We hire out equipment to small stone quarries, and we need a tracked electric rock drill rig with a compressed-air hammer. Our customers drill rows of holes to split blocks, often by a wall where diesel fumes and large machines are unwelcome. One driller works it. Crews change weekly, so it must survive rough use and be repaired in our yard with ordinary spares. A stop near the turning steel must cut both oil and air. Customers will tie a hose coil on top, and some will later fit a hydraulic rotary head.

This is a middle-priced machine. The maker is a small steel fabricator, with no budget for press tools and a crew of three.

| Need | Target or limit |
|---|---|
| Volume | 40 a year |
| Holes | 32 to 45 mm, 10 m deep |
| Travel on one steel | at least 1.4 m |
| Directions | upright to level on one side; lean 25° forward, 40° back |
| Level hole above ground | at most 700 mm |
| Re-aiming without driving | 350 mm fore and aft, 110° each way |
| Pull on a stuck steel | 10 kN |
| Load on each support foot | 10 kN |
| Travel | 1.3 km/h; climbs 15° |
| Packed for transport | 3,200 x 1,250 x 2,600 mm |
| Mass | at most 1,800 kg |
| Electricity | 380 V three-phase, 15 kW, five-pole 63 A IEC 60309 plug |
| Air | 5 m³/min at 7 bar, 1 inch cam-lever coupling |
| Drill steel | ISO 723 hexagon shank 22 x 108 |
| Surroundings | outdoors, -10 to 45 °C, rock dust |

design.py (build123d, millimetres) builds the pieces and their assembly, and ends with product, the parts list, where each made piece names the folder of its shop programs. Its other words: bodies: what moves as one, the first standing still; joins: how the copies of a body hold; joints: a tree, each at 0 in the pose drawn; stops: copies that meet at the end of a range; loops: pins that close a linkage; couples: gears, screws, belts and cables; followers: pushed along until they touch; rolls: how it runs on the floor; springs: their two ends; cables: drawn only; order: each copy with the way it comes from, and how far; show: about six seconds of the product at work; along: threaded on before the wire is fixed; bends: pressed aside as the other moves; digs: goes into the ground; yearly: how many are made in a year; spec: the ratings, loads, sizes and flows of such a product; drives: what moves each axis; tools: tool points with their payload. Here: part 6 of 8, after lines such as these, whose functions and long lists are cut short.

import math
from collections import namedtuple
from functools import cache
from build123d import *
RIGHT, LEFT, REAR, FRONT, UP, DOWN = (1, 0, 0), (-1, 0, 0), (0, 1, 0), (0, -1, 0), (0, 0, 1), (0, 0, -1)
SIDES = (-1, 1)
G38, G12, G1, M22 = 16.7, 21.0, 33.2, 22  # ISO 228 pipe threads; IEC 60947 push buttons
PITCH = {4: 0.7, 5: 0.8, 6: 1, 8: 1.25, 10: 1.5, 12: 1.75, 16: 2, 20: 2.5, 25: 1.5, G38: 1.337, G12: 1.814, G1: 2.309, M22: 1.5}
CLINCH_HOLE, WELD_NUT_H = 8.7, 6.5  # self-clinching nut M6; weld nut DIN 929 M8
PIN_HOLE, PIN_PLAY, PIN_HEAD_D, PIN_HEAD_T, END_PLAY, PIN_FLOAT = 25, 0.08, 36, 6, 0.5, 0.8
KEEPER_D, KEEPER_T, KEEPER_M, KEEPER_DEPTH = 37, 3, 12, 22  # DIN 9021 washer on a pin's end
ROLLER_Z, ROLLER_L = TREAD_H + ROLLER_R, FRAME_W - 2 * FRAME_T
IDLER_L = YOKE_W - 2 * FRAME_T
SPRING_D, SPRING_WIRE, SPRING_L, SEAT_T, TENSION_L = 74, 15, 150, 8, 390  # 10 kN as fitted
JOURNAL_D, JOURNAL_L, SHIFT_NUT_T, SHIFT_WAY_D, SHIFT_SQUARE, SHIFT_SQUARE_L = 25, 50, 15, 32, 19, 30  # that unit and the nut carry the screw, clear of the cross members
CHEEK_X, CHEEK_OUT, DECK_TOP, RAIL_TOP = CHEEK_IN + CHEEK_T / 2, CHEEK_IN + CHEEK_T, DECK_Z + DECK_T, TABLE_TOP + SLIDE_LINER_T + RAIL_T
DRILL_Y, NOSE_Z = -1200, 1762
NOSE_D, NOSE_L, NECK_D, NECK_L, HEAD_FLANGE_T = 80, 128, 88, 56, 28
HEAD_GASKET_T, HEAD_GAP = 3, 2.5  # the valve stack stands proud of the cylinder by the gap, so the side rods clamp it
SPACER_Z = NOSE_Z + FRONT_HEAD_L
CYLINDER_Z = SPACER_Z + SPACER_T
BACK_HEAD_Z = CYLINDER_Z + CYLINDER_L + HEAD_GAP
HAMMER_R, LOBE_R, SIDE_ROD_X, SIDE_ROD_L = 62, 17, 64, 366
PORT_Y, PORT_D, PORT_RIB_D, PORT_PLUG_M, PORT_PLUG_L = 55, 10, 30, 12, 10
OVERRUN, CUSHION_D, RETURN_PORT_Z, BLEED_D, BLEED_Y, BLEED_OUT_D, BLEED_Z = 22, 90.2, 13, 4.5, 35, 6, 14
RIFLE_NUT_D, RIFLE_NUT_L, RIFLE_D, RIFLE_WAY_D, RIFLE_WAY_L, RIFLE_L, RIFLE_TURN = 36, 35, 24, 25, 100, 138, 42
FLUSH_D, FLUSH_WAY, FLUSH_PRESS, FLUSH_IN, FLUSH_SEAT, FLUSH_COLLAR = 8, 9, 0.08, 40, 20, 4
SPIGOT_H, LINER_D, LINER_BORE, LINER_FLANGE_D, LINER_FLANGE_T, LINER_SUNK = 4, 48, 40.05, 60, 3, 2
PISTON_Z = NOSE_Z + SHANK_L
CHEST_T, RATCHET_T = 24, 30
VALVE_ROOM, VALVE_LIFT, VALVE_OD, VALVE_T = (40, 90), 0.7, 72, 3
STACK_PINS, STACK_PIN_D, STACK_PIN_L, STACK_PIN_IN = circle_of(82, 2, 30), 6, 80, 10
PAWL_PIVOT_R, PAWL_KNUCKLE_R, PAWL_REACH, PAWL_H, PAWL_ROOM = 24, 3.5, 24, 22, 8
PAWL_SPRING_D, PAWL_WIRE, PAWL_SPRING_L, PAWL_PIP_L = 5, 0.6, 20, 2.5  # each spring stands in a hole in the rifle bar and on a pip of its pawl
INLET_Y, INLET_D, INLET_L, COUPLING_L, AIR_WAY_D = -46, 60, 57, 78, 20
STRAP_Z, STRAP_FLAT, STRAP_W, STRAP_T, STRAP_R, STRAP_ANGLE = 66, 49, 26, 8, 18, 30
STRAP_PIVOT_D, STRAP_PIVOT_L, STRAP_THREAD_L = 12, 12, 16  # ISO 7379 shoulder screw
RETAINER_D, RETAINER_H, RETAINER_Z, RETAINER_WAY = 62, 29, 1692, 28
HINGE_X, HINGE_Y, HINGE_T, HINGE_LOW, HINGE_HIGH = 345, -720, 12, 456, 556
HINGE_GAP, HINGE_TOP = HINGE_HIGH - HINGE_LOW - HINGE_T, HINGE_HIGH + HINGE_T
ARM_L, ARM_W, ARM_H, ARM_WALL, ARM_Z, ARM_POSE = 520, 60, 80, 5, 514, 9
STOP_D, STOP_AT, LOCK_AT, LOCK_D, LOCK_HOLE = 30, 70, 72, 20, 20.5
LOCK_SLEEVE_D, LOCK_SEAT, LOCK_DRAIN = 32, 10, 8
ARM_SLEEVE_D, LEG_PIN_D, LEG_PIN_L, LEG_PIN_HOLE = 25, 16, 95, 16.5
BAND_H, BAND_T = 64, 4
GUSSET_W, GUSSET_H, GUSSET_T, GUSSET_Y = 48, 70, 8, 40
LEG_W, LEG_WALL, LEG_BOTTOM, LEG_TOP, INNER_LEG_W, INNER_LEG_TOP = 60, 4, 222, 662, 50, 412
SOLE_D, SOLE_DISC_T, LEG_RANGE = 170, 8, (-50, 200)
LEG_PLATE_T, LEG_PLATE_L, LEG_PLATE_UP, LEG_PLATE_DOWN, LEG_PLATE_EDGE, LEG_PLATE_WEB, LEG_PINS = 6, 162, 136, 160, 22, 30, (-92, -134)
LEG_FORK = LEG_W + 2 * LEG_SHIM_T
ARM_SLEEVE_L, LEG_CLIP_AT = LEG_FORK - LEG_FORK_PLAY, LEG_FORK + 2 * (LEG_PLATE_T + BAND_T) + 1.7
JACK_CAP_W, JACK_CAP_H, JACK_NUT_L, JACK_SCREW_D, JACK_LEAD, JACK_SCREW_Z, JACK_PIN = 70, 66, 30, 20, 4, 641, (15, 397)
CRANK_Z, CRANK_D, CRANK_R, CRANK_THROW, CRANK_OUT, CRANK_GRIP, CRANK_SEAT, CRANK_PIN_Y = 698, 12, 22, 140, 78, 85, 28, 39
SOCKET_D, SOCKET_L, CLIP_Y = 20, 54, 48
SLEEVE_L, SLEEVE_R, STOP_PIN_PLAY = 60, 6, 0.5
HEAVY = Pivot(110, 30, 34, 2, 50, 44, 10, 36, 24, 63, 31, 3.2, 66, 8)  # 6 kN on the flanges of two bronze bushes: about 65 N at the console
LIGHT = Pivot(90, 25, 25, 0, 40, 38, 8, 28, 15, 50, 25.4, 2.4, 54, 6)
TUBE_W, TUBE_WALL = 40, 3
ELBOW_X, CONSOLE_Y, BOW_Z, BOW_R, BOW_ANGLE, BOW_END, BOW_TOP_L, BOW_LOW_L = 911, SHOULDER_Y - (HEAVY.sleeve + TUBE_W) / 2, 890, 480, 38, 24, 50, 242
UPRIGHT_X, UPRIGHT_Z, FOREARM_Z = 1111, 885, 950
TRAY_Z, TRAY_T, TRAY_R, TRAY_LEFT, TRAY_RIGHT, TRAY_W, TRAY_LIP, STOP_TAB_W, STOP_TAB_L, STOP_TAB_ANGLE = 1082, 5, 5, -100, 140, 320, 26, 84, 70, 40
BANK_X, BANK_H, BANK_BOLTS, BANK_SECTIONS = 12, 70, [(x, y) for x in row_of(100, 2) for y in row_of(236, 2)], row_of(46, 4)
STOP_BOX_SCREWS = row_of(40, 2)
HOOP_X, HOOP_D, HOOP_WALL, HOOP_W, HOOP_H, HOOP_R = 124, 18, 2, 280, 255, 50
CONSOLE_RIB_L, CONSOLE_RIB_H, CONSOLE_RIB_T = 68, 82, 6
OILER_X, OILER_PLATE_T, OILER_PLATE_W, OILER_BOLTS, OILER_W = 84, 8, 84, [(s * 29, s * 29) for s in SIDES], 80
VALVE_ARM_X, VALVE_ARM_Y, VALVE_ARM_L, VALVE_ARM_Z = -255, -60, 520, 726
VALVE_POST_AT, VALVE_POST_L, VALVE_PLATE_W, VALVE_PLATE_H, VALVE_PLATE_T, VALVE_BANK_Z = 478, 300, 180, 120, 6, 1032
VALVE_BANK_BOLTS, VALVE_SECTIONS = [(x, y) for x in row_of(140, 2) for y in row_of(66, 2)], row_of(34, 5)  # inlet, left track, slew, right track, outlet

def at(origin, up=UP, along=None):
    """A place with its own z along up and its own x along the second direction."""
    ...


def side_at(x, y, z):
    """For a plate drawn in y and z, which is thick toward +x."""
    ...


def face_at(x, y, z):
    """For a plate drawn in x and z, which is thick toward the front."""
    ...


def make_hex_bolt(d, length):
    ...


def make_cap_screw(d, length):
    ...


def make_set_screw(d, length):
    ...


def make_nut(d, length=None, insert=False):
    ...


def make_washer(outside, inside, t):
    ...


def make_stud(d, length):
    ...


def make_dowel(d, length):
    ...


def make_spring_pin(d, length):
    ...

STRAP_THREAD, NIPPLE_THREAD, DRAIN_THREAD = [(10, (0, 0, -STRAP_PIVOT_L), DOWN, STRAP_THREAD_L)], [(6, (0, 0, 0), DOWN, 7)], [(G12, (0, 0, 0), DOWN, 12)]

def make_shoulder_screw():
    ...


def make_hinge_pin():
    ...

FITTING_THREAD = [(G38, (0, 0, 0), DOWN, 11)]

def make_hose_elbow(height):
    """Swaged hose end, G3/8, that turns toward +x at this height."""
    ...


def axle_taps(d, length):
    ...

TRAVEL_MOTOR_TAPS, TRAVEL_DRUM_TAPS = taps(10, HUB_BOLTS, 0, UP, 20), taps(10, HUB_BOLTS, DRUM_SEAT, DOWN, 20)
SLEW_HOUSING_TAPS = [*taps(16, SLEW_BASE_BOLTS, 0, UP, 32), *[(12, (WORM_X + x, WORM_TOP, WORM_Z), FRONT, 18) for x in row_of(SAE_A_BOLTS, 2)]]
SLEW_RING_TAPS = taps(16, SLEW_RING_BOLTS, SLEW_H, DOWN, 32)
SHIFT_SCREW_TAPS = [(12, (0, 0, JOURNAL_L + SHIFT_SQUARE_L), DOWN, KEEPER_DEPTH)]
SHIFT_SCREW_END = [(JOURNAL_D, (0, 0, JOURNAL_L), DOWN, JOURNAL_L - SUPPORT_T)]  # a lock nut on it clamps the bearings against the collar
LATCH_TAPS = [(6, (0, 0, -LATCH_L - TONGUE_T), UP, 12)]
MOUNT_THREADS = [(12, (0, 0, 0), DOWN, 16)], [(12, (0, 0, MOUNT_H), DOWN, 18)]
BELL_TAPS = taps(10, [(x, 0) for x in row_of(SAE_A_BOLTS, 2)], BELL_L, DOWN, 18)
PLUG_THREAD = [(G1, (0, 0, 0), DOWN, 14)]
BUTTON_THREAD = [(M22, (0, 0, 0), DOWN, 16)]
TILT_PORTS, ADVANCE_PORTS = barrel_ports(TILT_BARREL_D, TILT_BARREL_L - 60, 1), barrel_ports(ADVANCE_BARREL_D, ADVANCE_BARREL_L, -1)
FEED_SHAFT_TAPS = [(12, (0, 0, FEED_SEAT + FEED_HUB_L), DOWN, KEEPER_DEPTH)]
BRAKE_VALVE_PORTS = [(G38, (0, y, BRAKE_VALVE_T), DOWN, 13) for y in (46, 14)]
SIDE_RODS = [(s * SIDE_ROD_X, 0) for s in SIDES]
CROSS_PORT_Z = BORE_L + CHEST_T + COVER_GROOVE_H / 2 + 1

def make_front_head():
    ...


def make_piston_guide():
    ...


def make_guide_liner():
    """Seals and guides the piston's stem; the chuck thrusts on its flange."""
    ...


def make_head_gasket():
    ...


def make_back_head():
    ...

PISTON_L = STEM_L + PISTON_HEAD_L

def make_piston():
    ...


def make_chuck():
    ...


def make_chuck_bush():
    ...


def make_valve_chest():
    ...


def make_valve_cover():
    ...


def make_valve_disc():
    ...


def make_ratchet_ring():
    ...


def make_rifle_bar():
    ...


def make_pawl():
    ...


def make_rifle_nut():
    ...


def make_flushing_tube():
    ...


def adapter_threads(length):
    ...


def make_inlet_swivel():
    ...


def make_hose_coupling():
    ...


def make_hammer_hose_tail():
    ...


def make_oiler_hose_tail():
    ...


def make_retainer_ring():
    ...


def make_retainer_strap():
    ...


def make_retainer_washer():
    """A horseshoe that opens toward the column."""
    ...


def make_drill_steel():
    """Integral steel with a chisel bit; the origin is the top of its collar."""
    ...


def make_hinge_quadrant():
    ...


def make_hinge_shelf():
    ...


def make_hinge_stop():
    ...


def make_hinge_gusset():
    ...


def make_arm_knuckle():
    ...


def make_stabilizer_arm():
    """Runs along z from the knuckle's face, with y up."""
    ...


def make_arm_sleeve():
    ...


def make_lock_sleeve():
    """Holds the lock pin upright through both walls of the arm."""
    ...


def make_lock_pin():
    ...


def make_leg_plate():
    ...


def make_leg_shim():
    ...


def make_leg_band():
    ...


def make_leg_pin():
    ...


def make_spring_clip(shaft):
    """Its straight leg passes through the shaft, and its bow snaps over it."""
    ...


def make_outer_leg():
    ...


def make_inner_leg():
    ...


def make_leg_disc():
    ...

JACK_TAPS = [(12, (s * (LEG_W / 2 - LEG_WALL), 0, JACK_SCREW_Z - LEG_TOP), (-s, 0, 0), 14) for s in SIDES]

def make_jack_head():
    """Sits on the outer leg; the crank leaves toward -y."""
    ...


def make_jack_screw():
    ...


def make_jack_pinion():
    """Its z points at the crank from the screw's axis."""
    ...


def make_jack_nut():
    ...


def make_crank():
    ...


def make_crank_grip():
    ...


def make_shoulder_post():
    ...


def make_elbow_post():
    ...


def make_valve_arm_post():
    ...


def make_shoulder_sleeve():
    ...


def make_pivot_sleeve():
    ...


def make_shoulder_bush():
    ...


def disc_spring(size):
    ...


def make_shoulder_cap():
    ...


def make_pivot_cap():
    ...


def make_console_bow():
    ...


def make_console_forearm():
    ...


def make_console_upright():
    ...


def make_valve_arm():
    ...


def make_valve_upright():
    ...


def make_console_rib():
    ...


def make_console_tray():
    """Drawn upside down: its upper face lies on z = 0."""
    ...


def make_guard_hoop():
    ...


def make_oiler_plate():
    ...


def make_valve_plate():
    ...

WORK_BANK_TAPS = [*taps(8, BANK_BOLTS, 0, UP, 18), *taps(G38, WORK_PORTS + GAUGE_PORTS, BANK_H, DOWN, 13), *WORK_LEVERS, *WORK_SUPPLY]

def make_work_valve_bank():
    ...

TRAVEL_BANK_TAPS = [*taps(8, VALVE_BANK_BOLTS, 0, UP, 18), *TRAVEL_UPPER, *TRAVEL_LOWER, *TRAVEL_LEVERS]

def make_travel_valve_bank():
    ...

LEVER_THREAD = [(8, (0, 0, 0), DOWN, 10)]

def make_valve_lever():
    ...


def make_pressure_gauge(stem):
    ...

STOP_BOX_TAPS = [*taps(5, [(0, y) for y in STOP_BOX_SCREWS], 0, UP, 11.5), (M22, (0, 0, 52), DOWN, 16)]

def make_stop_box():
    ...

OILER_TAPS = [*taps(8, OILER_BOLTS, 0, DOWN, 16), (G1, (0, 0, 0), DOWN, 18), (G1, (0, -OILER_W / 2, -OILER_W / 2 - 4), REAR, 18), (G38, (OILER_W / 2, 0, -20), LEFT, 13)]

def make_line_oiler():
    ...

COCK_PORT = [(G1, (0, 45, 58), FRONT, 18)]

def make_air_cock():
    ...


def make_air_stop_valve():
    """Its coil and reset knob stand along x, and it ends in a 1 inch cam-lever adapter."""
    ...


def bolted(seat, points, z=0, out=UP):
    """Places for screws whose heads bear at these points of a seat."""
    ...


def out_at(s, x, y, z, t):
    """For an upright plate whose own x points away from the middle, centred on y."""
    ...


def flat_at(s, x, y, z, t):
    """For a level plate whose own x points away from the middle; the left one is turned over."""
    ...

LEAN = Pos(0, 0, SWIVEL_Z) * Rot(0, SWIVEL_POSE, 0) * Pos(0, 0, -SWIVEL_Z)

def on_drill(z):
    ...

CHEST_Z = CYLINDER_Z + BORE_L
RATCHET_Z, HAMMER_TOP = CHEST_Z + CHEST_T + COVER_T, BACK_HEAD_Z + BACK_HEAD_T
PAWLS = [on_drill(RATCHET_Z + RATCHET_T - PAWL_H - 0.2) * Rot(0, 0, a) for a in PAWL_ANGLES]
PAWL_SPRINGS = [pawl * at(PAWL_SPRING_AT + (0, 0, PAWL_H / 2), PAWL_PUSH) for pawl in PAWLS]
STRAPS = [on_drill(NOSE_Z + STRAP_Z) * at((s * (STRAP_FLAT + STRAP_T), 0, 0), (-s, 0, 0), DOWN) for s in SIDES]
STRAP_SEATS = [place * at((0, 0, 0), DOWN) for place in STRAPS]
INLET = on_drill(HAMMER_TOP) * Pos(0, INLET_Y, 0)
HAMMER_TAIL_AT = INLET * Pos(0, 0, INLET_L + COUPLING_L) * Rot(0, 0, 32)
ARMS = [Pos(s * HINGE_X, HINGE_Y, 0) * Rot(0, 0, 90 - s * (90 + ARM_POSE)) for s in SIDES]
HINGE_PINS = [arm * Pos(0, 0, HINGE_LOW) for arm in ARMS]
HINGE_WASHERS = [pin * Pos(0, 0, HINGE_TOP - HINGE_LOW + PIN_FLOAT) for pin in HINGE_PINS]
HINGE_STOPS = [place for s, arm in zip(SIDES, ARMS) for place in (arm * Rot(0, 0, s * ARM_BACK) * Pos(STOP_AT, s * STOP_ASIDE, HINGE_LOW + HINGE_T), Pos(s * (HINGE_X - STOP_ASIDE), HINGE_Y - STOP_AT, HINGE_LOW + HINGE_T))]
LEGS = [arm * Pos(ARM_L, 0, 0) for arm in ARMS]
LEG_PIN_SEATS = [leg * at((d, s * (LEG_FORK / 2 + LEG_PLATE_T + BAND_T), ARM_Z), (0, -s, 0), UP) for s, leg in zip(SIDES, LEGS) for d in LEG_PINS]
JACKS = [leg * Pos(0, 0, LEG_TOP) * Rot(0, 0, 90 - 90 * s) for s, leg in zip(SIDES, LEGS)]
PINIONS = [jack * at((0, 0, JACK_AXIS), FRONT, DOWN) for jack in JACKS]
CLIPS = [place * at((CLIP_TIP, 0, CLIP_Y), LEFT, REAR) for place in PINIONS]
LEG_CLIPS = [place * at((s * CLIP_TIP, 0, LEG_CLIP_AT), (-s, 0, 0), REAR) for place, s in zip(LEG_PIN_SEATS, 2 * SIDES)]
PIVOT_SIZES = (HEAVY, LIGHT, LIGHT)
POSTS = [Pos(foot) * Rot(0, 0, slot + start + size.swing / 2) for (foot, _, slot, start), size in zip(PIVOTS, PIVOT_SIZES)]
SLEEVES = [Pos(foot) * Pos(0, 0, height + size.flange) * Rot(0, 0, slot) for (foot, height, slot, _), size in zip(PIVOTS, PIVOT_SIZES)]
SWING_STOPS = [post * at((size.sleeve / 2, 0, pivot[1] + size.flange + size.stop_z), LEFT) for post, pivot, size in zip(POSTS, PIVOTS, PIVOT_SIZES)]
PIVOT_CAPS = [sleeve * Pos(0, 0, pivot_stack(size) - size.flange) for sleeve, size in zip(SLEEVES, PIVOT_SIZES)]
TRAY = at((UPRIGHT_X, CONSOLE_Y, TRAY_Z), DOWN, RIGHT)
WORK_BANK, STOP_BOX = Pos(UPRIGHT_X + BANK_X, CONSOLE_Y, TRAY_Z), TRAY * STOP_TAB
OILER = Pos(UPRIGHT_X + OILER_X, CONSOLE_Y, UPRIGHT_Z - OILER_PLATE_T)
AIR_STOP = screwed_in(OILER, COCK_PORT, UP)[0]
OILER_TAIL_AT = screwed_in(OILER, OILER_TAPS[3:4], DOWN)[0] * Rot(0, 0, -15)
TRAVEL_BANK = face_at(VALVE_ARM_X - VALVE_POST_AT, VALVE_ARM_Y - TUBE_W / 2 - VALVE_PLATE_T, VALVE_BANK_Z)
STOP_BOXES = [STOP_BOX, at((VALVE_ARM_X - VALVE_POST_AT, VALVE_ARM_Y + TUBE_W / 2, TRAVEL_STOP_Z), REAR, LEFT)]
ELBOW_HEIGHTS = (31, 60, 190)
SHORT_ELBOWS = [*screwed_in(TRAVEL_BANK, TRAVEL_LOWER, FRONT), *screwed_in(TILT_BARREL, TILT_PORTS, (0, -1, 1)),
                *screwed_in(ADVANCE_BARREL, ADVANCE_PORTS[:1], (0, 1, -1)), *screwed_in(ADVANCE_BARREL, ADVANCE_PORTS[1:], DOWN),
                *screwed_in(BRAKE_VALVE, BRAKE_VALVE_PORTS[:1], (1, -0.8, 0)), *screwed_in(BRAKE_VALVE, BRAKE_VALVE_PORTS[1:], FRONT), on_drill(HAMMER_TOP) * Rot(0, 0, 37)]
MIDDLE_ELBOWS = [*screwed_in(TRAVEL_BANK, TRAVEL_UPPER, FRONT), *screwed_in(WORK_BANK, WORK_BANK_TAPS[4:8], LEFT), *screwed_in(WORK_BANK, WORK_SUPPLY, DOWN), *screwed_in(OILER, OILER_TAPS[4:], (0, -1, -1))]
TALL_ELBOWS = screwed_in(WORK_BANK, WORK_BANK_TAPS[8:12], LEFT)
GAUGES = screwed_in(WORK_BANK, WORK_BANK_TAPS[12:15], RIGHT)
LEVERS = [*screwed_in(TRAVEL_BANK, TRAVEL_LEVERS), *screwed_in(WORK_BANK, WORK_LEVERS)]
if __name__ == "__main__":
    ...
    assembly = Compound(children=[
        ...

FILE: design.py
        *[on_drill(CYLINDER_Z + z) * at((0, PORT_Y + PORT_RIB_D / 2, 0), REAR) * make_set_screw(PORT_PLUG_M, PORT_PLUG_L) for z in (CROSS_PORT_Z, RETURN_PORT_Z)],  # Port plug
        on_drill(SPACER_Z) * make_piston_guide(),  # Piston guide-1
        on_drill(SPACER_Z - SPIGOT_H) * make_guide_liner(),  # Guide liner-1
        on_drill(NOSE_Z) * make_front_head(),  # Front head-1
        on_drill(BACK_HEAD_Z) * make_back_head(),  # Back head-1
        on_drill(BACK_HEAD_Z - HEAD_GAP) * make_head_gasket(),  # Head gasket-1
        *[place * make_stud(16, SIDE_ROD_L) for place in bolted(on_drill(HAMMER_TOP), SIDE_RODS, 20)],  # Side rod
        *[place * make_nut(16, insert=True) for place in bolted(on_drill(HAMMER_TOP), SIDE_RODS)],  # Side rod nut
        *[place * make_nut(16, 48) for place in bolted(on_drill(SPACER_Z - HEAD_FLANGE_T), SIDE_RODS, 0, DOWN)],  # Side rod long nut

        on_drill(PISTON_Z) * make_piston(),  # Piston-1
        on_drill(PISTON_Z + PISTON_L - RIFLE_NUT_L) * make_rifle_nut(),  # Rifle nut-1
        on_drill(CHEST_Z) * make_valve_chest(),  # Valve chest-1
        on_drill(CHEST_Z + CHEST_T - VALVE_T - VALVE_LIFT) * make_valve_disc(),  # Valve disc-1
        on_drill(CHEST_Z + CHEST_T) * make_valve_cover(),  # Valve cover-1
        on_drill(RATCHET_Z) * make_ratchet_ring(),  # Ratchet ring-1
        *[place * make_dowel(STACK_PIN_D, STACK_PIN_L) for place in bolted(on_drill(CHEST_Z + CHEST_T - VALVE_T - VALVE_LIFT), STACK_PINS, HEAD_GAP - STACK_PIN_IN)],  # Valve dowel
        on_drill(RATCHET_Z + 0.1) * make_rifle_bar(),  # Rifle bar-1
        *[place * Pos(PAWL_PIVOT_R, 0) * make_pawl() for place in PAWLS],  # Pawl
        *[place * make_washer(PAWL_SPRING_D, PAWL_SPRING_D - 2 * PAWL_WIRE, PAWL_SPRING_L) for place in PAWL_SPRINGS],  # Pawl spring
        on_drill(PISTON_Z - FLUSH_IN) * make_flushing_tube(),  # Flushing tube-1
        on_drill(NOSE_Z) * make_chuck(),  # Chuck-1
        on_drill(NOSE_Z) * make_chuck_bush(),  # Chuck bush-1
        on_drill(NOSE_Z) * make_drill_steel(),  # Drill steel-1
        on_drill(RETAINER_Z) * make_retainer_ring(),  # Retainer ring-1
        on_drill(RETAINER_Z + RETAINER_H) * make_retainer_washer(),  # Retainer washer-1
        *[place * make_retainer_strap() for place in STRAPS],  # Retainer strap
        *[place * make_washer(25, 12.2, STRAP_PIVOT_L - STRAP_T) for place in STRAP_SEATS],  # Retainer spring
        *[place * Pos(0, 0, STRAP_PIVOT_L - STRAP_T) * make_shoulder_screw() for place in STRAP_SEATS],  # Retainer screw
        INLET * make_inlet_swivel(),  # Inlet swivel-1
        INLET * Pos(0, 0, INLET_L) * make_hose_coupling(),  # Hose coupling-1
        HAMMER_TAIL_AT * make_hammer_hose_tail(),  # Hammer hose tail-1
        # Stabilizers
        *[flat_at(s, HINGE_X, HINGE_Y, HINGE_HIGH, HINGE_T) * make_hinge_quadrant() for s in SIDES],  # Hinge quadrant
        *[flat_at(s, HINGE_X, HINGE_Y, HINGE_LOW, HINGE_T) * make_hinge_shelf() for s in SIDES],  # Hinge shelf
        *[place * make_hinge_stop() for place in HINGE_STOPS],  # Hinge stop
        *[out_at(s, CHEEK_OUT, HINGE_Y + GUSSET_Y, HINGE_TOP, GUSSET_T) * make_hinge_gusset() for s in SIDES],  # Hinge gusset
        *[place * make_hinge_pin() for place in HINGE_PINS],  # Hinge pin
        *[place * Pos(0, 0, 50 - KEEPER_DEPTH) * make_stud(KEEPER_M, 50) for place in HINGE_WASHERS],  # Hinge stud
        *[place * Pos(0, 0, KEEPER_T) * make_nut(KEEPER_M, insert=True) for place in HINGE_WASHERS],  # Hinge nut
        *[arm * Pos(0, 0, HINGE_LOW + HINGE_T + END_PLAY) * make_arm_knuckle() for arm in ARMS],  # Arm knuckle
        *[arm * side_at(ARM_W / 2, 0, ARM_Z) * make_stabilizer_arm() for arm in ARMS],  # Stabilizer arm
        *[leg * face_at(d, ARM_SLEEVE_L / 2, ARM_Z) * make_arm_sleeve() for leg in LEGS for d in LEG_PINS],  # Arm sleeve
        *[arm * Pos(LOCK_AT, 0, ARM_Z - ARM_H / 2) * make_lock_sleeve() for arm in ARMS],  # Lock sleeve
        *[arm * Pos(LOCK_AT, 0, ARM_Z - ARM_H / 2 + LOCK_SEAT) * make_lock_pin() for arm in ARMS],  # Lock pin
        *[leg * Pos(0, 0, LEG_BOTTOM) * make_outer_leg() for leg in LEGS],  # Outer leg
        *[leg * face_at(0, y, ARM_Z) * make_leg_shim() for leg in LEGS for y in (-LEG_W / 2, LEG_FORK / 2)],  # Leg shim
        *[leg * face_at(0, y, ARM_Z) * make_leg_plate() for leg in LEGS for y in (-LEG_FORK / 2, LEG_FORK / 2 + LEG_PLATE_T)],  # Leg plate
        *[leg * face_at(0, y, ARM_Z) * make_leg_band() for leg in LEGS for y in (-LEG_FORK / 2 - LEG_PLATE_T, LEG_FORK / 2 + LEG_PLATE_T + BAND_T)],  # Leg band
        *[place * make_leg_pin() for place in LEG_PIN_SEATS],  # Leg pin
        *[place * make_spring_clip(LEG_PIN_D) for place in LEG_CLIPS],  # Leg pin clip
        *[leg * Pos(0, 0, SOLE_DISC_T) * make_inner_leg() for leg in LEGS],  # Inner leg
        *[leg * make_leg_disc() for leg in LEGS],  # Leg disc
        *[jack * make_jack_head() for jack in JACKS],  # Jack head
        *[jack * make_jack_screw() for jack in JACKS],  # Jack screw
        *[place * make_jack_pinion() for place in PINIONS],  # Jack pinion
        *[leg * Pos(0, 0, INNER_LEG_TOP - JACK_NUT_L) * make_jack_nut() for leg in LEGS],  # Jack nut
        *[leg * side_at(-24, *JACK_PIN) * make_spring_pin(6, 48) for leg in LEGS],  # Jack nut pin
        *[leg * at((s * LEG_W / 2, 0, JACK_SCREW_Z), (s, 0, 0)) * make_hex_bolt(12, 16) for leg in LEGS for s in SIDES],  # Jack head screw
        *[place * Pos(0, 0, CRANK_SEAT) * make_crank() for place in PINIONS],  # Crank
        *[place * at((0, -10, CRANK_PIN_Y), REAR) * make_spring_pin(4, 20) for place in PINIONS],  # Crank pin
        *[place * make_spring_clip(SOCKET_D) for place in CLIPS],  # Crank clip
        *[place * Pos(CRANK_THROW, 0, CRANK_OUT + CRANK_GRIP - 62) * make_crank_grip() for place in PINIONS],  # Crank grip
        # Valve stations
        POSTS[0] * make_shoulder_post(),  # Shoulder post-1
        POSTS[1] * make_elbow_post(),  # Elbow post-1
        POSTS[2] * make_valve_arm_post(),  # Valve arm post-1
        SLEEVES[0] * make_shoulder_sleeve(),  # Shoulder sleeve-1
        *[SLEEVES[0] * at((0, 0, z), inward) * make_shoulder_bush() for z, inward in ((0, UP), (SLEEVE_L, DOWN))],  # Shoulder bush
        SLEEVES[0] * Pos(0, 0, SLEEVE_L + HEAVY.flange) * disc_spring(HEAVY),  # Shoulder spring-1
        PIVOT_CAPS[0] * make_shoulder_cap(),  # Shoulder cap-1
        SWING_STOPS[0] * make_spring_pin(HEAVY.stop_d, HEAVY.stop_l),  # Shoulder stop pin-1
        *[place * make_pivot_sleeve() for place in SLEEVES[1:]],  # Pivot sleeve
        *[place * Pos(0, 0, SLEEVE_L) * disc_spring(LIGHT) for place in SLEEVES[1:]],  # Pivot spring
        *[place * make_pivot_cap() for place in PIVOT_CAPS[1:]],  # Pivot cap
        *[place * make_spring_pin(LIGHT.stop_d, LIGHT.stop_l) for place in SWING_STOPS[1:]],  # Pivot stop pin
        *[place * Pos(0, 0, size.cap_t) * make_hex_bolt(KEEPER_M, 25) for place, size in zip(PIVOT_CAPS, PIVOT_SIZES)],  # Pivot bolt
        at((ELBOW_X + BOW_END, CONSOLE_Y, BOW_Z), LEFT, DOWN) * make_console_bow(),  # Console bow-1
        side_at(ELBOW_X + LIGHT.sleeve / 2, CONSOLE_Y, FOREARM_Z) * make_console_forearm(),  # Console forearm-1
        Pos(UPRIGHT_X, CONSOLE_Y, UPRIGHT_Z) * make_console_upright(),  # Console upright-1
        face_at(UPRIGHT_X - TUBE_W / 2, CONSOLE_Y + CONSOLE_RIB_T / 2, FOREARM_Z + TUBE_W / 2) * make_console_rib(),  # Console rib-1
        TRAY * make_console_tray(),  # Console tray-1
        at((UPRIGHT_X + HOOP_X, CONSOLE_Y - HOOP_W / 2, TRAY_Z), UP, REAR) * make_guard_hoop(),  # Guard hoop-1
        OILER * Pos(-OILER_X, 0) * make_oiler_plate(),  # Oiler plate-1
        WORK_BANK * make_work_valve_bank(),  # Work valve bank-1
        TRAVEL_BANK * make_travel_valve_bank(),  # Travel valve bank-1
        *[place * make_hex_bolt(8, 20) for place in (*bolted(WORK_BANK, BANK_BOLTS, -TRAY_T, DOWN), *bolted(TRAVEL_BANK, VALVE_BANK_BOLTS, -VALVE_PLATE_T, DOWN))],  # Valve bank bolt
        *[place * make_valve_lever() for place in LEVERS],  # Valve lever
        *[place * make_hose_elbow(ELBOW_HEIGHTS[0]) for place in SHORT_ELBOWS],  # Short hose elbow
        *[place * make_hose_elbow(ELBOW_HEIGHTS[1]) for place in MIDDLE_ELBOWS],  # Middle hose elbow
        *[place * make_hose_elbow(ELBOW_HEIGHTS[2]) for place in TALL_ELBOWS],  # Tall hose elbow
        GAUGES[0] * make_pressure_gauge(105),  # Feed pressure gauge-1
        GAUGES[1] * make_pressure_gauge(215),  # Main pressure gauge-1
        GAUGES[2] * make_pressure_gauge(90),  # Pull pressure gauge-1
        *[place * make_stop_box() for place in STOP_BOXES],  # Stop box
        *[place * make_cap_screw(5, 12) for place in bolted(STOP_BOX, [(0, y) for y in STOP_BOX_SCREWS], -TRAY_T, DOWN)],  # Stop box screw
        *[place * make_cap_screw(5, 50) for place in bolted(STOP_BOXES[1], [(0, y) for y in STOP_BOX_SCREWS], -TUBE_W, DOWN)],  # Travel stop screw
        OILER * make_line_oiler(),  # Line oiler-1
        *[place * make_hex_bolt(8, 20) for place in bolted(OILER, OILER_BOLTS, OILER_PLATE_T)],  # Oiler bolt
        OILER * make_air_cock(),  # Air cock-1
        AIR_STOP * make_air_stop_valve(),  # Air stop valve-1
        OILER_TAIL_AT * make_oiler_hose_tail(),  # Oiler hose tail-1
        at((VALVE_ARM_X - LIGHT.sleeve / 2, VALVE_ARM_Y, VALVE_ARM_Z), LEFT, REAR) * make_valve_arm(),  # Valve arm-1
        Pos(VALVE_ARM_X - VALVE_POST_AT, VALVE_ARM_Y, VALVE_ARM_Z + TUBE_W / 2) * make_valve_upright(),  # Valve upright-1
        TRAVEL_BANK * Pos(0, 0, -VALVE_PLATE_T) * make_valve_plate(),  # Valve plate-1
    ])


# ================================================================ product
ORANGE, GREY, PALE, DARK, HAMMER_GREY = "#f0620f paint", "#565b61 paint", "#7d8083 paint", "#1d1e20 paint", "#8d9196 paint"
ZINC, BLACKENED, RUBBER = "zinc steel", "blackened steel", "black rubber"
S460, S355, S235, C45, CRMO, CASE, BRONZE, STEEL, IRON = "structural steel S460", "structural steel S355", "mild steel S235", "steel C45", "alloy steel 42CrMo4", "case-hardening steel 16MnCr5", "phosphor bronze", "steel", "cast iron"
WEAR, NBR = "wear steel 450 HB", "rubber NBR"


def made(material, finish, *names):
    return {name: {"folder": name.lower().replace(" ", "_"), "material": material, "finish": finish} for name in names}


def bought(what, finish, material=STEEL, grams=None, female=(), male=(), **more):
    threads = [{"male": outside, "d": d, "pitch": PITCH[d], "from": list(start), "to": list(Vector(start) + Vector(way) * depth)} for outside, tapped in ((False, female), (True, male)) for d, start, way, depth in tapped]
    return {"bought": what, "finish": finish, "material": material, **({"grams": grams} if grams else {}), **({"threads": threads} if threads else {}), **more}


def standard(what, *names, finish=ZINC):
    return {name: {"bought": what, "finish": finish} for name in names}


def locked(what, *names, finish=ZINC):
    """A screw that no lock nut holds against the hammer's shaking."""
    return standard(f"{what} with thread lock", *names, finish=finish)


TRAVEL_DRIVE = "hydraulic travel motor, 900 N m at the drum, with planetary reducer 31:1 and spring-applied brake"
SLEWING_DRIVE = "enclosed slewing drive, 9 inch, self-locking worm gearbox 61:1 with four-point ball slewing bearing"
ORBITAL_MOTOR = "hydraulic orbital motor 100 cm3, 190 N m at 140 bar, SAE A"
FEED_DRIVE = "hydraulic disc-valve orbital motor 315 cm3, 560 N m at 125 bar, square flange with 82.55 pilot, shaft 32 on taper roller bearings for 20 kN"
ELECTRIC_MOTOR = "induction motor IEC 160L B35, 15 kW 380 V 1460 rpm 98 N m"
VANE_PUMP = "hydraulic vane pump 15 cm3, 22 L/min at 200 bar, SAE A"
TILT_CYLINDER = "hydraulic cylinder, bore 63, rod 35, stroke 300, 200 bar, with counterbalance valve"
ADVANCE_CYLINDER = "hydraulic cylinder, bore 50, rod 30, stroke 600, 140 bar, with counterbalance valve"
SHIFT_SET = "self-locking lead screw Tr24x5 with machined ends and housed nut"
SHIFT_SUPPORT = "fixed-end support unit FK25: two angular contact ball bearings 7205 in a flanged housing, sealed and greased"
JACK_SET = "side-wind screw jack: bevel gearbox 1:1 with self-locking lead screw Tr20x4 and flanged nut, 20 kN"
RIFLE_SET = "rock drill rotation set: rifle bar (steep lead screw), rifle nut, ratchet ring and pawls"
IDLER_WHEEL, TRACK_ROLLER = "track idler 298 with axle, bushes and floating seals", "track roller 100 with axle, bushes and floating seals"
CHAIN_IDLER = "idler sprocket for chain 50, 17 teeth, on a sealed full-complement roller bearing 20 x 47 x 18, static rating 37 kN"
PIANO_HINGE, LATCH = "piano hinge 360 x 44 x 2 with a stop at 90 degrees", "quarter-turn latch M22 for a square key, IP65"

PIECES = {
    **made(S235, GREY, "Track frame", "Saddle", "Idler yoke", "Console bow", "Console forearm", "Console upright", "Console rib", "Console tray", "Guard hoop", "Oiler plate", "Valve arm", "Valve upright", "Valve plate"),
    **made(S355, GREY, "Bulkhead", "Drive plate", "Cross beam", "Saddle web", "Turntable", "Yoke pad", "Spring seat", "Idler slider", "Saddle pad", "Stop ring", "Slew stop", "Shoulder sleeve", "Pivot sleeve", "Elbow post"),
    **made(S460, ORANGE, "Frame side", "Frame doubler", "Stabilizer arm"),
    **made(S355, ORANGE, "Shift rail", "Front member", "Frame gusset", "Cross member", "Rear member", "Deck", "Deck rib", "Deck lug", "Lashing lug", "Tank post", "Tank bearer", "Mount plate", "Tilt cheek", "Tilt tube", "Swivel stop", "Swivel plate", "Cradle tube", "Cradle plate", "Cradle rib",
           "Guide plate", "Slide bar", "Top flange", "Column sole", "Foot spike", "Stop peg", "Axle boss", "Cross plate", "Advance lug", "Rope horn", "Horn pad", "Foot plate", "Feed plate", "Feed rib", "Carriage plate", "Hammer seat", "Chain anchor",
           "Hinge quadrant", "Hinge shelf", "Hinge stop", "Hinge gusset", "Arm knuckle", "Arm sleeve", "Lock sleeve", "Outer leg", "Leg shim", "Leg plate", "Leg band", "Inner leg", "Leg disc", "Crank", "Valve arm post"),
    **made(S235, ORANGE, "Tank shell", "Drain boss", "Tank end left", "Tank end right", "Tank cover", "Hood door", "Tank baffle", "Hood floor", "Tank tab", "Horn plate", "Cable horn", "Motor bed", "Hood cleat", "Hood side left", "Hood side right", "Hood brace", "Hood front", "Hood roof", "Roof lug",
           "Column channel", "Carriage rim"),
    **made(S235, "#c9cbc8 paint", "Electrical box", "Box side", "Door frame", "Box door"),
    **made(S355, DARK, "Column cap"), **made(S235, DARK, "Lifting eye"), **made(WEAR, DARK, "Track sprocket"), **made(WEAR, ZINC, "Retainer washer"), **made(WEAR, ORANGE, "Chain dog"),
    **made(S355, PALE, "Guide back", "Guide arm"), **made(C45, PALE, "Gib"), **made(C45, ZINC, "Rod guide"),
    **made(CRMO, ZINC, "Tilt pin", "Cylinder pin", "Hinge pin", "Lock pin"), **made(CRMO, ORANGE, "Shoulder post"),
    **made(S355, ZINC, "Retainer strap", "Retainer ring", "Shoulder cap", "Pivot cap", "Shoe shim"),
    **made(BRONZE, "bronze", "Tilt bush", "Wear shoe", "Shoe keeper", "Slide liner", "Guide liner"), **made(NBR, RUBBER, "Head gasket", "Cover gasket"),
    **made(CRMO, HAMMER_GREY, "Hammer cylinder", "Front head", "Back head", "Piston guide"),
    **made(CASE, "steel", "Piston", "Chuck", "Guide bush"), **made(CRMO, "steel", "Chuck bush", "Valve chest", "Valve cover"), **made("spring steel", "steel", "Valve disc"),
    "Rubber track": bought("rubber track 230 x 72 x 44 with steel cords and forged cores", "#2e2d2b rubber", "rubber", 54000),
    "Idler": bought(IDLER_WHEEL, DARK), "Idler axle": bought(IDLER_WHEEL, DARK, female=axle_taps(16, IDLER_L)),
    "Bottom roller": bought(TRACK_ROLLER, DARK), "Roller axle": bought(TRACK_ROLLER, DARK, female=axle_taps(12, ROLLER_L)),
    "Recoil spring": bought("compression spring, wire 15, outside 74, 8.5 coils with ground ends, free length 176", DARK, "spring steel", 2200),
    "Travel motor": bought(TRAVEL_DRIVE, DARK, IRON, 15000, TRAVEL_MOTOR_TAPS), "Travel drum": bought(TRAVEL_DRIVE, DARK, STEEL, 10000, TRAVEL_DRUM_TAPS),
    "Slewing drive housing": bought(SLEWING_DRIVE, "#6f716e paint", "ductile iron", 26000, SLEW_HOUSING_TAPS), "Slewing ring": bought(SLEWING_DRIVE, BLACKENED, STEEL, 21000, SLEW_RING_TAPS),
    "Slewing worm": bought(SLEWING_DRIVE, "steel", STEEL, 3000), "Slewing drive seal": bought(SLEWING_DRIVE, RUBBER, "rubber NBR", 100),
    "Orbital motor": bought(ORBITAL_MOTOR, DARK, IRON, 5200), "Orbital motor shaft": bought(ORBITAL_MOTOR, "steel", STEEL, 1200),
    "Shift screw": bought(SHIFT_SET, "steel", female=SHIFT_SCREW_TAPS, male=SHIFT_SCREW_END), "Shift nut": bought(SHIFT_SET, "bronze", "bronze"), "Handwheel": bought("handwheel DIN 950, 250, square bore 19, with revolving handle", DARK, IRON),
    "Shift bearing": bought(SHIFT_SUPPORT, BLACKENED), "Shift bearing race": bought(SHIFT_SUPPORT, "steel"),
    "Shift lock nut": bought("bearing lock nut M25 x 1.5 with thread lock", BLACKENED, female=[(JOURNAL_D, (0, 0, 0), UP, SHIFT_NUT_T)]),
    "Motor mount": bought("rubber mount 56 x 30, M12 male and female", RUBBER, STEEL, 250, MOUNT_THREADS[1], MOUNT_THREADS[0]),
    "Electric motor": bought(ELECTRIC_MOTOR, "#2f5f8f paint", IRON, 96000), "Motor rotor": bought(ELECTRIC_MOTOR, "steel", STEEL, 38000),
    "Coupling": bought("jaw coupling size 42, bores 42 and 19, keyed", "steel", IRON, 3500),
    "Bell housing": bought("bell housing IEC 160 to SAE A", "aluminium", "aluminium", 4500, BELL_TAPS),
    "Pump": bought(VANE_PUMP, DARK, IRON, 7000), "Pump shaft": bought(VANE_PUMP, "steel", STEEL, 900),
    "Return filter": bought("tank-top return filter, two inlets, 25 micron, 60 L/min, with its O-ring", DARK, "aluminium", 1100), "Suction strainer": bought("suction flange with strainer, 125 micron, with its O-ring", ZINC, STEEL, 1300),
    "Filler breather": bought("filler breather G1", "chrome", STEEL, 250, male=PLUG_THREAD), "Sight glass": bought("oil sight glass G1", "brass", "brass", 90, male=PLUG_THREAD),
    "Return coupler": bought("self-sealing quick coupler G1, for a rotary head's return hose", "chrome", "brass", 450, male=PLUG_THREAD), "Drain plug": bought("screw plug G1/2 with bonded seal", ZINC, male=DRAIN_THREAD),
    "Notch trim": bought("self-adhesive edge trim for 3 mm sheet", RUBBER, "rubber EPDM"), "Grommet": bought("grommet for a 16 hole in 8 mm plate", RUBBER, "rubber EPDM"),
    "Door gasket": bought("self-adhesive foam strip 10 x 6, EPDM, closed cell", RUBBER, "foam"), "Earth terminal": bought("crimp ring terminal M6, 10 mm2", "steel", "copper"),
    "Door hinge leaf": bought(PIANO_HINGE, ORANGE), "Door hinge flap": bought(PIANO_HINGE, ORANGE),
    "Latch body": bought(LATCH, "chrome", "zinc", male=BUTTON_THREAD), "Latch spindle": bought(LATCH, "chrome", "zinc", female=LATCH_TAPS), "Latch tongue": bought("cam for a quarter-turn latch, 35 long, grip 10", ZINC),
    "Stop button": bought("push button 22 mm, 24 V, normally closed", "black plastic", "PA6", 60, male=BUTTON_THREAD), "Reset button": bought("push button 22 mm, 24 V, blue", "#2557a7 plastic", "PA6", 60, male=BUTTON_THREAD),
    "Control breaker": bought("miniature circuit breaker, 3 poles, 2 A 400 V, DIN rail clip", "#d9d9d4 plastic", "PA6", 330),
    "Oil cooler": bought("air-blast oil cooler with fan 380 V 120 W", DARK, "aluminium", 13000),
    "DIN rail": bought("top-hat rail EN 60715, 35 x 7.5", ZINC),
    "Motor breaker": bought("motor circuit breaker, 3 poles, 40 A 400 V, DIN rail clip", "#d9d9d4 plastic", "PA6", 700), "Contactor": bought("contactor 18 A AC-3 400 V, coil 24 V, DIN rail clip", "#d9d9d4 plastic", "PA6", 400),
    "Overload relay": bought("thermal overload relay 16 to 20 A, DIN rail clip", "#d9d9d4 plastic", "PA6", 200), "Phase relay": bought("phase-sequence relay with star-delta timer 400 V, DIN rail clip", "#d9d9d4 plastic", "PA6", 130),
    "Power supply": bought("power supply 400 V to 24 V 2.5 A, DIN rail clip", "#9aa0a6 plastic", "PC", 350), "Safety relay": bought("safety relay 24 V, two channels, DIN rail clip", "#e6c619 plastic", "PA6", 200),
    "Terminal block": bought("terminal block, 12 ways, 10 mm2, DIN rail clip", "#9aa0a6 plastic", "PA6", 250),
    "Cable gland": bought("cable gland M22 x 1.5", "black plastic", "PA6", 15, male=BUTTON_THREAD), "Panel nut": bought("lock nut M22 x 1.5", "black plastic", "PA6", 4, [(M22, (0, 0, 0), UP, 6)]),
    "Main switch": bought("main switch 63 A 400 V, 22 mm centre fixing", "#c0281e plastic", "PA6", 280, male=BUTTON_THREAD),
    "Start button": bought("push button 22 mm, 24 V", "#2c8a3c plastic", "PA6", 60, male=BUTTON_THREAD), "Signal lamp": bought("LED signal lamp 22 mm, 24 V 0.5 W", "#e8e2c8 plastic", "PC", 30, male=BUTTON_THREAD),
    "Emergency stop button": bought("emergency stop button 22 mm, twist release, 24 V", "#d23a12 plastic", "PA6", 80, male=BUTTON_THREAD),
    "Mains inlet": bought("panel inlet IEC 60309, 5 poles, 63 A 400 V", "#c0281e plastic", "PA6", 600),
    "Tilt cylinder": bought(TILT_CYLINDER, "#4b4a48 paint", female=TILT_PORTS), "Tilt cylinder rod": bought(TILT_CYLINDER, "chrome"),
    "Advance cylinder": bought(ADVANCE_CYLINDER, "#4b4a48 paint", female=ADVANCE_PORTS), "Advance cylinder rod": bought(ADVANCE_CYLINDER, "chrome"),
    "Hose clamp": bought("twin clamp for hoses and cables of 8", "black plastic", "PP"), "Hose clip": bought("P-clip 14", ZINC), "Air hose clamp": bought("pipe clamp 50 on a weld stud M10", BLACKENED),
    "Rope switch": bought("rope pull emergency stop switch, 24 V, latching, with thimble and rope grip", DARK, "zinc", 450), "Rope spring": bought("rope tension spring, wire 1.6, outside 14, with hook", "#b5522a paint", "spring steel", 45),
    "Chain wheel": bought(CHAIN_IDLER, BLACKENED), "Chain wheel race": bought(CHAIN_IDLER, "steel"),
    "Feed motor": bought(FEED_DRIVE, DARK, IRON, 10000), "Feed shaft": bought(FEED_DRIVE, "steel", STEEL, 2400, FEED_SHAFT_TAPS),
    "Feed sprocket": bought("sprocket for chain 50, 17 teeth, bore 32 with keyway", BLACKENED), "Feed chain": bought("roller chain ISO 10190 530, heavy duty, pitch 15.875, pins 5.4, with two riveted connecting links, breaks at 46 kN", "#57524c paint", STEEL, 5200),
    "Brake valve": bought("double counterbalance valve G3/8 with port reliefs, 125 bar", BLACKENED, female=BRAKE_VALVE_PORTS),
    "Side rod long nut": bought("coupling nut DIN 6334 M16 with thread lock", ZINC, female=[(16, (0, 0, 0), UP, 48)]),
    "Rifle bar": bought(RIFLE_SET, "steel"), "Rifle nut": bought(RIFLE_SET, "bronze", "bronze"), "Ratchet ring": bought(RIFLE_SET, "steel"), "Pawl": bought(RIFLE_SET, BLACKENED),
    "Pawl spring": bought("compression spring, wire 0.6, outside 5, 14 coils with ground ends, free length 27, shot peened", "steel", "spring steel"),
    "Flushing tube": bought("rock drill flushing tube 8 x 1.5 with collar and ground seat", "steel"),
    "Drill steel": bought("integral drill steel, hexagon 22 x 108 shank, 34 carbide chisel bit", "#686a6b paint"),
    "Retainer screw": bought("shoulder screw ISO 7379, shoulder 12 x 12, with thread lock", BLACKENED, male=STRAP_THREAD),
    "Retainer spring": bought("disc spring stack DIN 2093 B 25, three in series, free height 4.8", BLACKENED, "spring steel"),
    "Shoulder bush": bought("flanged bush 30 x 34 x 16, flange 42 x 2, bronze with graphite, self-lubricating", "bronze", "bronze"),
    "Shoulder spring": bought("disc spring DIN 2093 B 63, 63 x 31 x 2.5, free height 4.25", BLACKENED, "spring steel"), "Pivot spring": bought("disc spring DIN 2093 B 50, free height 3.4", BLACKENED, "spring steel"),
    **{name: bought(f"spring pin ISO 8752, {size}", BLACKENED, "spring steel") for name, size in (("Shoulder stop pin", "10 x 36"), ("Pivot stop pin", "8 x 28"), ("Jack nut pin", "6 x 48"), ("Crank pin", "4 x 20"))},
    "Weld nut": bought("weld nut DIN 929 M8", "steel", female=[(8, (0, 0, 0), UP, WELD_NUT_H)]), "Grease nipple": bought("grease nipple DIN 71412 M6", ZINC, male=NIPPLE_THREAD),
    "Inlet swivel": bought("air swivel G1", HAMMER_GREY, STEEL, None, *adapter_threads(INLET_L)[::-1]), "Hose coupling": bought("screw coupling G1", "chrome", STEEL, None, *adapter_threads(COUPLING_L)[::-1]),
    "Hammer hose tail": bought("air hose end G1 with spring guard, 155 degrees", "#3c3e41 paint", STEEL, 700, male=adapter_threads(0)[0]),
    "Oiler hose tail": bought("air hose end G1 with spring guard, 45 degrees", "#55585c paint", STEEL, 450, male=adapter_threads(0)[0]),
    "Jack head": bought(JACK_SET, ORANGE, female=JACK_TAPS), "Jack screw": bought(JACK_SET, "steel"), "Jack pinion": bought(JACK_SET, ORANGE), "Jack nut": bought(JACK_SET, "steel"),
    "Crank grip": bought("push-on grip for 12 mm rod", RUBBER, "rubber EPDM"), "Crank clip": bought("spring clip DIN 11024, wire 3, for 20", ZINC, "spring steel", flexible=True),
    "Leg pin": bought("clevis pin ISO 2341 B, 16 x 95", ZINC), "Leg pin clip": bought("spring clip DIN 11024, wire 3, for 16", ZINC, "spring steel", flexible=True),
    "Work valve bank": bought("directional valve bank, 4 hand-lever sections, 45 L/min, relief 200 bar, port reliefs 140 bar, adjustable feed pressure with a fixed relief valve of 25 bar for the push", "#45484c paint", IRON, 16000, WORK_BANK_TAPS),
    "Travel valve bank": bought("monoblock directional valve, 3 spools with hand levers, ports P, T and carry-over, 40 L/min, inlet relief 200 bar, slew port reliefs 140 bar", "#34373b paint", IRON, 8000, TRAVEL_BANK_TAPS),
    "Valve lever": bought("valve lever M8 with knob", DARK, male=LEVER_THREAD),

    **{f"{size} hose elbow": bought(f"swaged hose elbow G3/8, {height} high", ZINC, male=FITTING_THREAD) for size, height in zip(("Short", "Middle", "Tall"), ELBOW_HEIGHTS)},
    "Feed pressure gauge": bought("pressure gauge 63, 160 bar, on a stem G3/8", "chrome", STEEL, 380, male=FITTING_THREAD), "Main pressure gauge": bought("pressure gauge 63, 315 bar, on a stem G3/8", "chrome", STEEL, 480, male=FITTING_THREAD),
    "Pull pressure gauge": bought("pressure gauge 63, 160 bar, on a short stem G3/8", "chrome", STEEL, 360, male=FITTING_THREAD),
    "Stop box": bought("control box, one hole, two glands, IP65", "#c9cbc8 plastic", "PC", 130, STOP_BOX_TAPS),
    "Line oiler": bought("air line oiler G1", "#a8551c paint", STEEL, 3800, OILER_TAPS), "Air cock": bought("angle ball valve G1", "#8f8468 paint", "brass", 900, COCK_PORT, adapter_threads(0)[0]),
    "Air stop valve": bought("solenoid valve G1 with manual reset, normally closed, 24 V 8 W, 10 bar, with 1 inch cam-lever adapter", "#8f8468 paint", "brass", 1300, male=adapter_threads(0)[0]),
    "Keeper washer": bought("washer DIN 9021 M12", ZINC),
    **standard(f"ROD M20x{TENSION_L}", "Tension bolt"), **locked("ISO4032 M20", "Tension nut"),
    **locked("ISO4762 M16x40", "Idler screw"), **locked("ISO4762 M16x40", "Slewing drive screw"), **locked("ISO4017 M16x45", "Slewing ring bolt", finish=ORANGE), **standard("ISO4017 M16x60", "Bell housing bolt"),
    **locked("ISO4762 M16x55", "Saddle screw"), **locked("ISO4017 M16x65", "Turntable bolt"),
    **standard("ROD M16x366", "Side rod", finish=BLACKENED), **standard("ISO7040 M16", "Side rod nut", "Bell housing nut"),
    **locked("ISO4017 M12x20", "Keeper bolt"), **locked("ISO4017 M12x25", "Foot plate bolt", "Pivot bolt"), **locked("ISO4017 M12x30", "Roller bolt", "Orbital motor bolt"), **standard("ISO4017 M12x90", "Rod guide bolt"),
    **locked("ISO4017 M12x35", "Motor foot bolt", "Feed motor bolt"), **locked("ISO4017 M12x16", "Jack head screw"), **standard("ROD M12x90", "Anchor bolt"), **locked("ISO4032 M12", "Anchor nut"),
    **locked("ROD M12x50", "Hinge stud"), **standard("ISO7040 M12", "Hinge nut", "Rod guide nut"), **locked("ISO4762 M12x25", "Guide back screw", finish=BLACKENED), **locked("ISO4762 M12x90", "Hammer screw"),
    **locked("ISO4762 M10x35", "Travel motor screw", "Sprocket screw"), **locked("ISO4762 M10x40", "Gib screw"), **locked("ISO4017 M10x40", "Wear shoe bolt"),
    **locked("ISO4017 M10x25", "Cap bolt"), **locked("ISO4017 M10x30", "Shift nut bolt", "Pump bolt"), **locked("ISO4017 M8x12", "Hood foot bolt", "Cooler bolt", "Box bolt", "Hose clip bolt"),
    **locked("ISO4017 M8x20", "Tank lid bolt", "Valve bank bolt", "Oiler bolt"), **locked("ISO4017 M8x16", "Tank cover bolt"), **locked("ISO4017 M8x35", "Brake valve bolt"), **locked("ISO4017 M8x40", "Hose clamp bolt"),
    **locked("ISO4762 M8x20", "Tilt pin screw"), **locked("ISO4762 M8x25", "Shift bearing screw"), **locked("ISO4026 M8x12", "Guide set screw", finish=BLACKENED), **locked("ISO4026 M12x10", "Port plug"), **locked("ISO4026 M6x6", "Axle set screw"),
    **locked("ISO7380 M6x12", "Hood screw"), **standard("CLINCH M6", "Hood nut", "Door hinge nut"), **locked("ISO7380 M6x10", "Door hinge screw"), **locked("ISO4017 M6x10", "Latch screw"),
    **standard("ISO7380 M6x16", "Inlet screw"), **standard("ISO7040 M6", "Inlet nut", "Earth lock nut"),
    **standard("ISO4017 M6x25", "Frame earth stud"), **standard("ISO4017 M6x20", "Door earth stud"), **standard("ISO4032 M6", "Earth nut"),
    **standard("ISO4762 M5x12", "DIN rail screw"), **standard("ISO7040 M5", "DIN rail nut"), **standard("ISO4762 M5x12 with nylon patch", "Stop box screw"), **locked("ISO4762 M5x40", "Rope switch screw"),
    **standard("ISO4762 M5x50 with nylon patch", "Travel stop screw"),
    **standard("ISO8734 20x120", "Chain wheel axle", finish="steel"), **standard("ISO8734 6x80", "Valve dowel", finish="steel"),
}


def copies(*names):
    """'Gib screw 1-8' stands for those eight copies, 'Gib 3' for that one, and 'Saddle' for the only one."""
    found = []
    for name in names:
        piece, _, numbers = name.rpartition(" ")
        if name.startswith("@"):
            found.append(name)
        elif numbers[0].isdigit():
            first, _, last = numbers.partition("-")
            found += [f"{piece}-{k}" for k in range(int(first), int(last or first) + 1)]
        else:
            found.append(f"{name}-1")
    return found


def spot(place, x=0, y=0, z=0):
    return [round(v, 3) for v in (place * Pos(x, y, z)).position]


def way(place, direction=UP):
    return [round(v, 6) for v in Vector((place * Pos(direction)).position) - place.position]


def joined(how, first, *others):
    return [[*copies(first), other, how] for other in copies(*others)]


def welded(first, *others):
    return joined("weld", first, *others)


def put(direction, travel, *names):
    return {"put": copies(*names), "from": list(direction), "travel": travel}


def led(path, *names):
    return {"put": copies(*names), "path": [list(move) for move in path]}


def first(name):
    return {"put": copies(name)}


def group(name, *steps):
    return {"group": name, "steps": list(steps)}


def kept(k, direction):
    return put(direction, 30, f"Keeper washer {k}"), put(direction, 40, f"Keeper bolt {k}")


COLUMN_UP, COLUMN_DOWN, COLUMN_RIGHT, COLUMN_LEFT = (way(LEAN, d) for d in (UP, DOWN, RIGHT, LEFT))
HANDS = ((1, "left", LEFT, RIGHT), (2, "right", RIGHT, LEFT))  # number, name, outward, inward
DOOR_NAMES, DOOR_PANELS, DOOR_LEAVES = ("left door", "right door", "box door"), ("Hood side left", "Hood side right", "Door frame"), ("Hood door 1", "Hood door 2", "Box door")
DOOR_DEVICES = ("Start button", "Stop button", "Reset button", "Signal lamp 1-2", "Emergency stop button 1")
ON_DOORS = ((), (), (*DOOR_DEVICES, "Panel nut 1-6", "Door earth stud", "Earth nut 2", "Earth terminal 2", "Earth lock nut 2"))
MEMBERS = ("Front member", "Cross member 1-2", "Rear member")

BODIES = {
    "undercarriage": [],
    **{f"{hand} sprocket": copies(f"Travel drum {k}", f"Track sprocket {k}", f"Sprocket screw {8 * k - 7}-{8 * k}") for k, hand, _, _ in HANDS},
    **{f"{hand} idler": copies(f"Idler {k}") for k, hand, _, _ in HANDS},
    **{f"roller {k}": copies(f"Bottom roller {k}") for k in range(1, 7)},
    "slew worm": copies("Slewing worm 1", "Orbital motor shaft 1"),
    "turntable": copies("Slewing ring 1", "Turntable bolt 1-8", "Turntable", "Stop ring", "Slide liner 1-2", "Grease nipple 3-6", "Gib 1-2", "Gib screw 1-8", "Shift nut", "Shift nut bolt 1-2"),
    "upper frame": copies(
        "Shift rail 1-2", "Frame side 1-2", "Frame doubler 1-2", *MEMBERS, "Frame gusset 1-4", "Deck", "Deck rib 1-2", "Deck lug 1-2", "Lashing lug 1-2", "Tank post 1-4", "Tank bearer 1-2",
        "Tank shell", "Tank end left", "Tank end right", "Tank baffle", "Hood floor", "Tank tab", "Horn plate", "Cable horn", "Drain boss 1-2", "Drain plug 1-2", "Hood nut 1-22", "Notch trim",
        "Motor bed 1-2", "Hood cleat 1-2", "Hood side left", "Hood side right", "Hood brace 1-2", "Hood foot bolt 1-6", "Hood front", "Hood roof", "Roof lug 1-4", "Hood screw 1-24",
        "Motor mount 1-4", "Electric motor", "Motor foot bolt 1-4", "Bell housing", "Bell housing bolt 1-4", "Pump", "Pump bolt 1-2", "Return filter", "Suction strainer", "Tank lid bolt 1-4", "Filler breather",
        "Sight glass", "Return coupler", "Oil cooler", "Cooler bolt 1-2", "Electrical box", "Door frame", "Box bolt 1-4", "DIN rail 1-2", "DIN rail screw 1-4", "DIN rail nut 1-4", "Motor breaker", "Contactor 1-3", "Overload relay", "Phase relay",
        "Power supply", "Safety relay", "Terminal block", "Cable gland 1-5", "Main switch", "Panel nut 7-12", "Mains inlet",
        "Control breaker", "Frame earth stud", "Earth nut 1", "Earth terminal 1", "Earth lock nut 1", "Inlet nut 1-4",
        "Inlet screw 1-4", "Tilt pin 1-2", "Tilt pin screw 1-4", "Cylinder pin 1", "Keeper washer 1", "Keeper bolt 1", "Hinge quadrant 1-2", "Hinge shelf 1-2", "Hinge stop 1-4", "Hinge gusset 1-2", "Hinge pin 1-2",
        "Keeper washer 8-9", "Hinge stud 1-2", "Hinge nut 1-2", "Shoulder post", "Shoulder stop pin", "Shoulder spring", "Shoulder cap", "Pivot bolt 1", "Valve arm post", "Pivot stop pin 2", "Pivot spring 2", "Pivot cap 2", "Pivot bolt 3",
        "Shift bearing", "Shift bearing screw 1-4", "Bell housing nut 1-4", "Cover gasket 1-2", "Tank cover 1-2", "Tank cover bolt 1-16", "Box side 1-2",
        "Door hinge leaf 1-3", "Door hinge screw 1-9", "Door hinge nut 1-9"),
    **{name: copies(DOOR_LEAVES[k - 1], f"Door gasket {k}", f"Door hinge flap {k}", f"Latch body {k}", f"Panel nut {12 + k}", *ON_DOORS[k - 1]) for k, name in enumerate(DOOR_NAMES, 1)},
    **{f"{name} latch": copies(f"Latch spindle {k}", f"Latch tongue {k}", f"Latch screw {k}") for k, name in enumerate(DOOR_NAMES, 1)},
    "shift screw": copies("Shift screw", "Shift bearing race", "Shift lock nut", "Handwheel", "Keeper washer 6", "Keeper bolt 6"),
    "pump drive": copies("Motor rotor", "Coupling", "Pump shaft"),
    "tilt barrel": copies("Tilt cylinder", "Short hose elbow 5-6"),
    "tilt rod": copies("Tilt cylinder rod"),
    "tilt bracket": copies("Mount plate", "Tilt cheek 1-2", "Tilt tube", "Swivel stop", "Tilt bush 1-2", "Grease nipple 1-2", "Cylinder pin 2-3", "Keeper washer 2-3", "Keeper bolt 2-3", "Slewing drive housing 2", "Slewing drive seal 2",
                           "Slewing drive screw 1-6", "Orbital motor 2", "Orbital motor bolt 3-4"),
    "swivel worm": copies("Slewing worm 2", "Orbital motor shaft 2"),
    "cradle": copies("Slewing ring 2", "Slewing ring bolt 1-6", "Swivel plate", "Cradle tube", "Cradle plate", "Cradle rib 1-2", "Gib 3-4", "Gib screw 9-16", "Advance cylinder", "Cylinder pin 4", "Keeper washer 4",
                     "Keeper bolt 4", "Short hose elbow 7-8", "Slide liner 3-4", "Grease nipple 7-10"),
    "column": copies(
        "Guide plate", "Column channel", "Slide bar", "Top flange", "Column cap", "Lifting eye", "Cap bolt 1-4", "Column sole", "Foot spike", "Stop peg 1-2", "Axle boss 1-8", "Cross plate", "Advance lug 1-2",
        "Advance cylinder rod", "Cylinder pin 5", "Keeper washer 5", "Keeper bolt 5", "Hose clamp 1-2", "Hose clamp bolt 1-2", "Hose clip 1-2", "Hose clip bolt 1-2", "Rope horn", "Rope switch", "Rope switch screw 1-2", "Rope spring",
        "Foot plate", "Foot plate bolt 1-2", "Guide back", "Guide back screw 1-2", "Guide arm 1-4", "Rod guide", "Rod guide bolt 1-2", "Rod guide nut 1-2", "Guide bush", "Guide set screw 1-2", "Chain wheel race 1-4", "Chain wheel axle 1-4",
        "Axle set screw 1-8", "Feed plate", "Feed motor", "Feed motor bolt 1-4", "Feed chain", "Brake valve", "Brake valve bolt 1-2", "Short hose elbow 9-10",
        "Feed rib 1-2", "Weld nut 1-2", "Grommet", "Horn pad"),
    "feed sprocket": copies("Feed shaft", "Feed sprocket", "Keeper washer 7", "Keeper bolt 7"),
    **{f"chain wheel {k}": copies(f"Chain wheel {k}") for k in range(1, 5)},
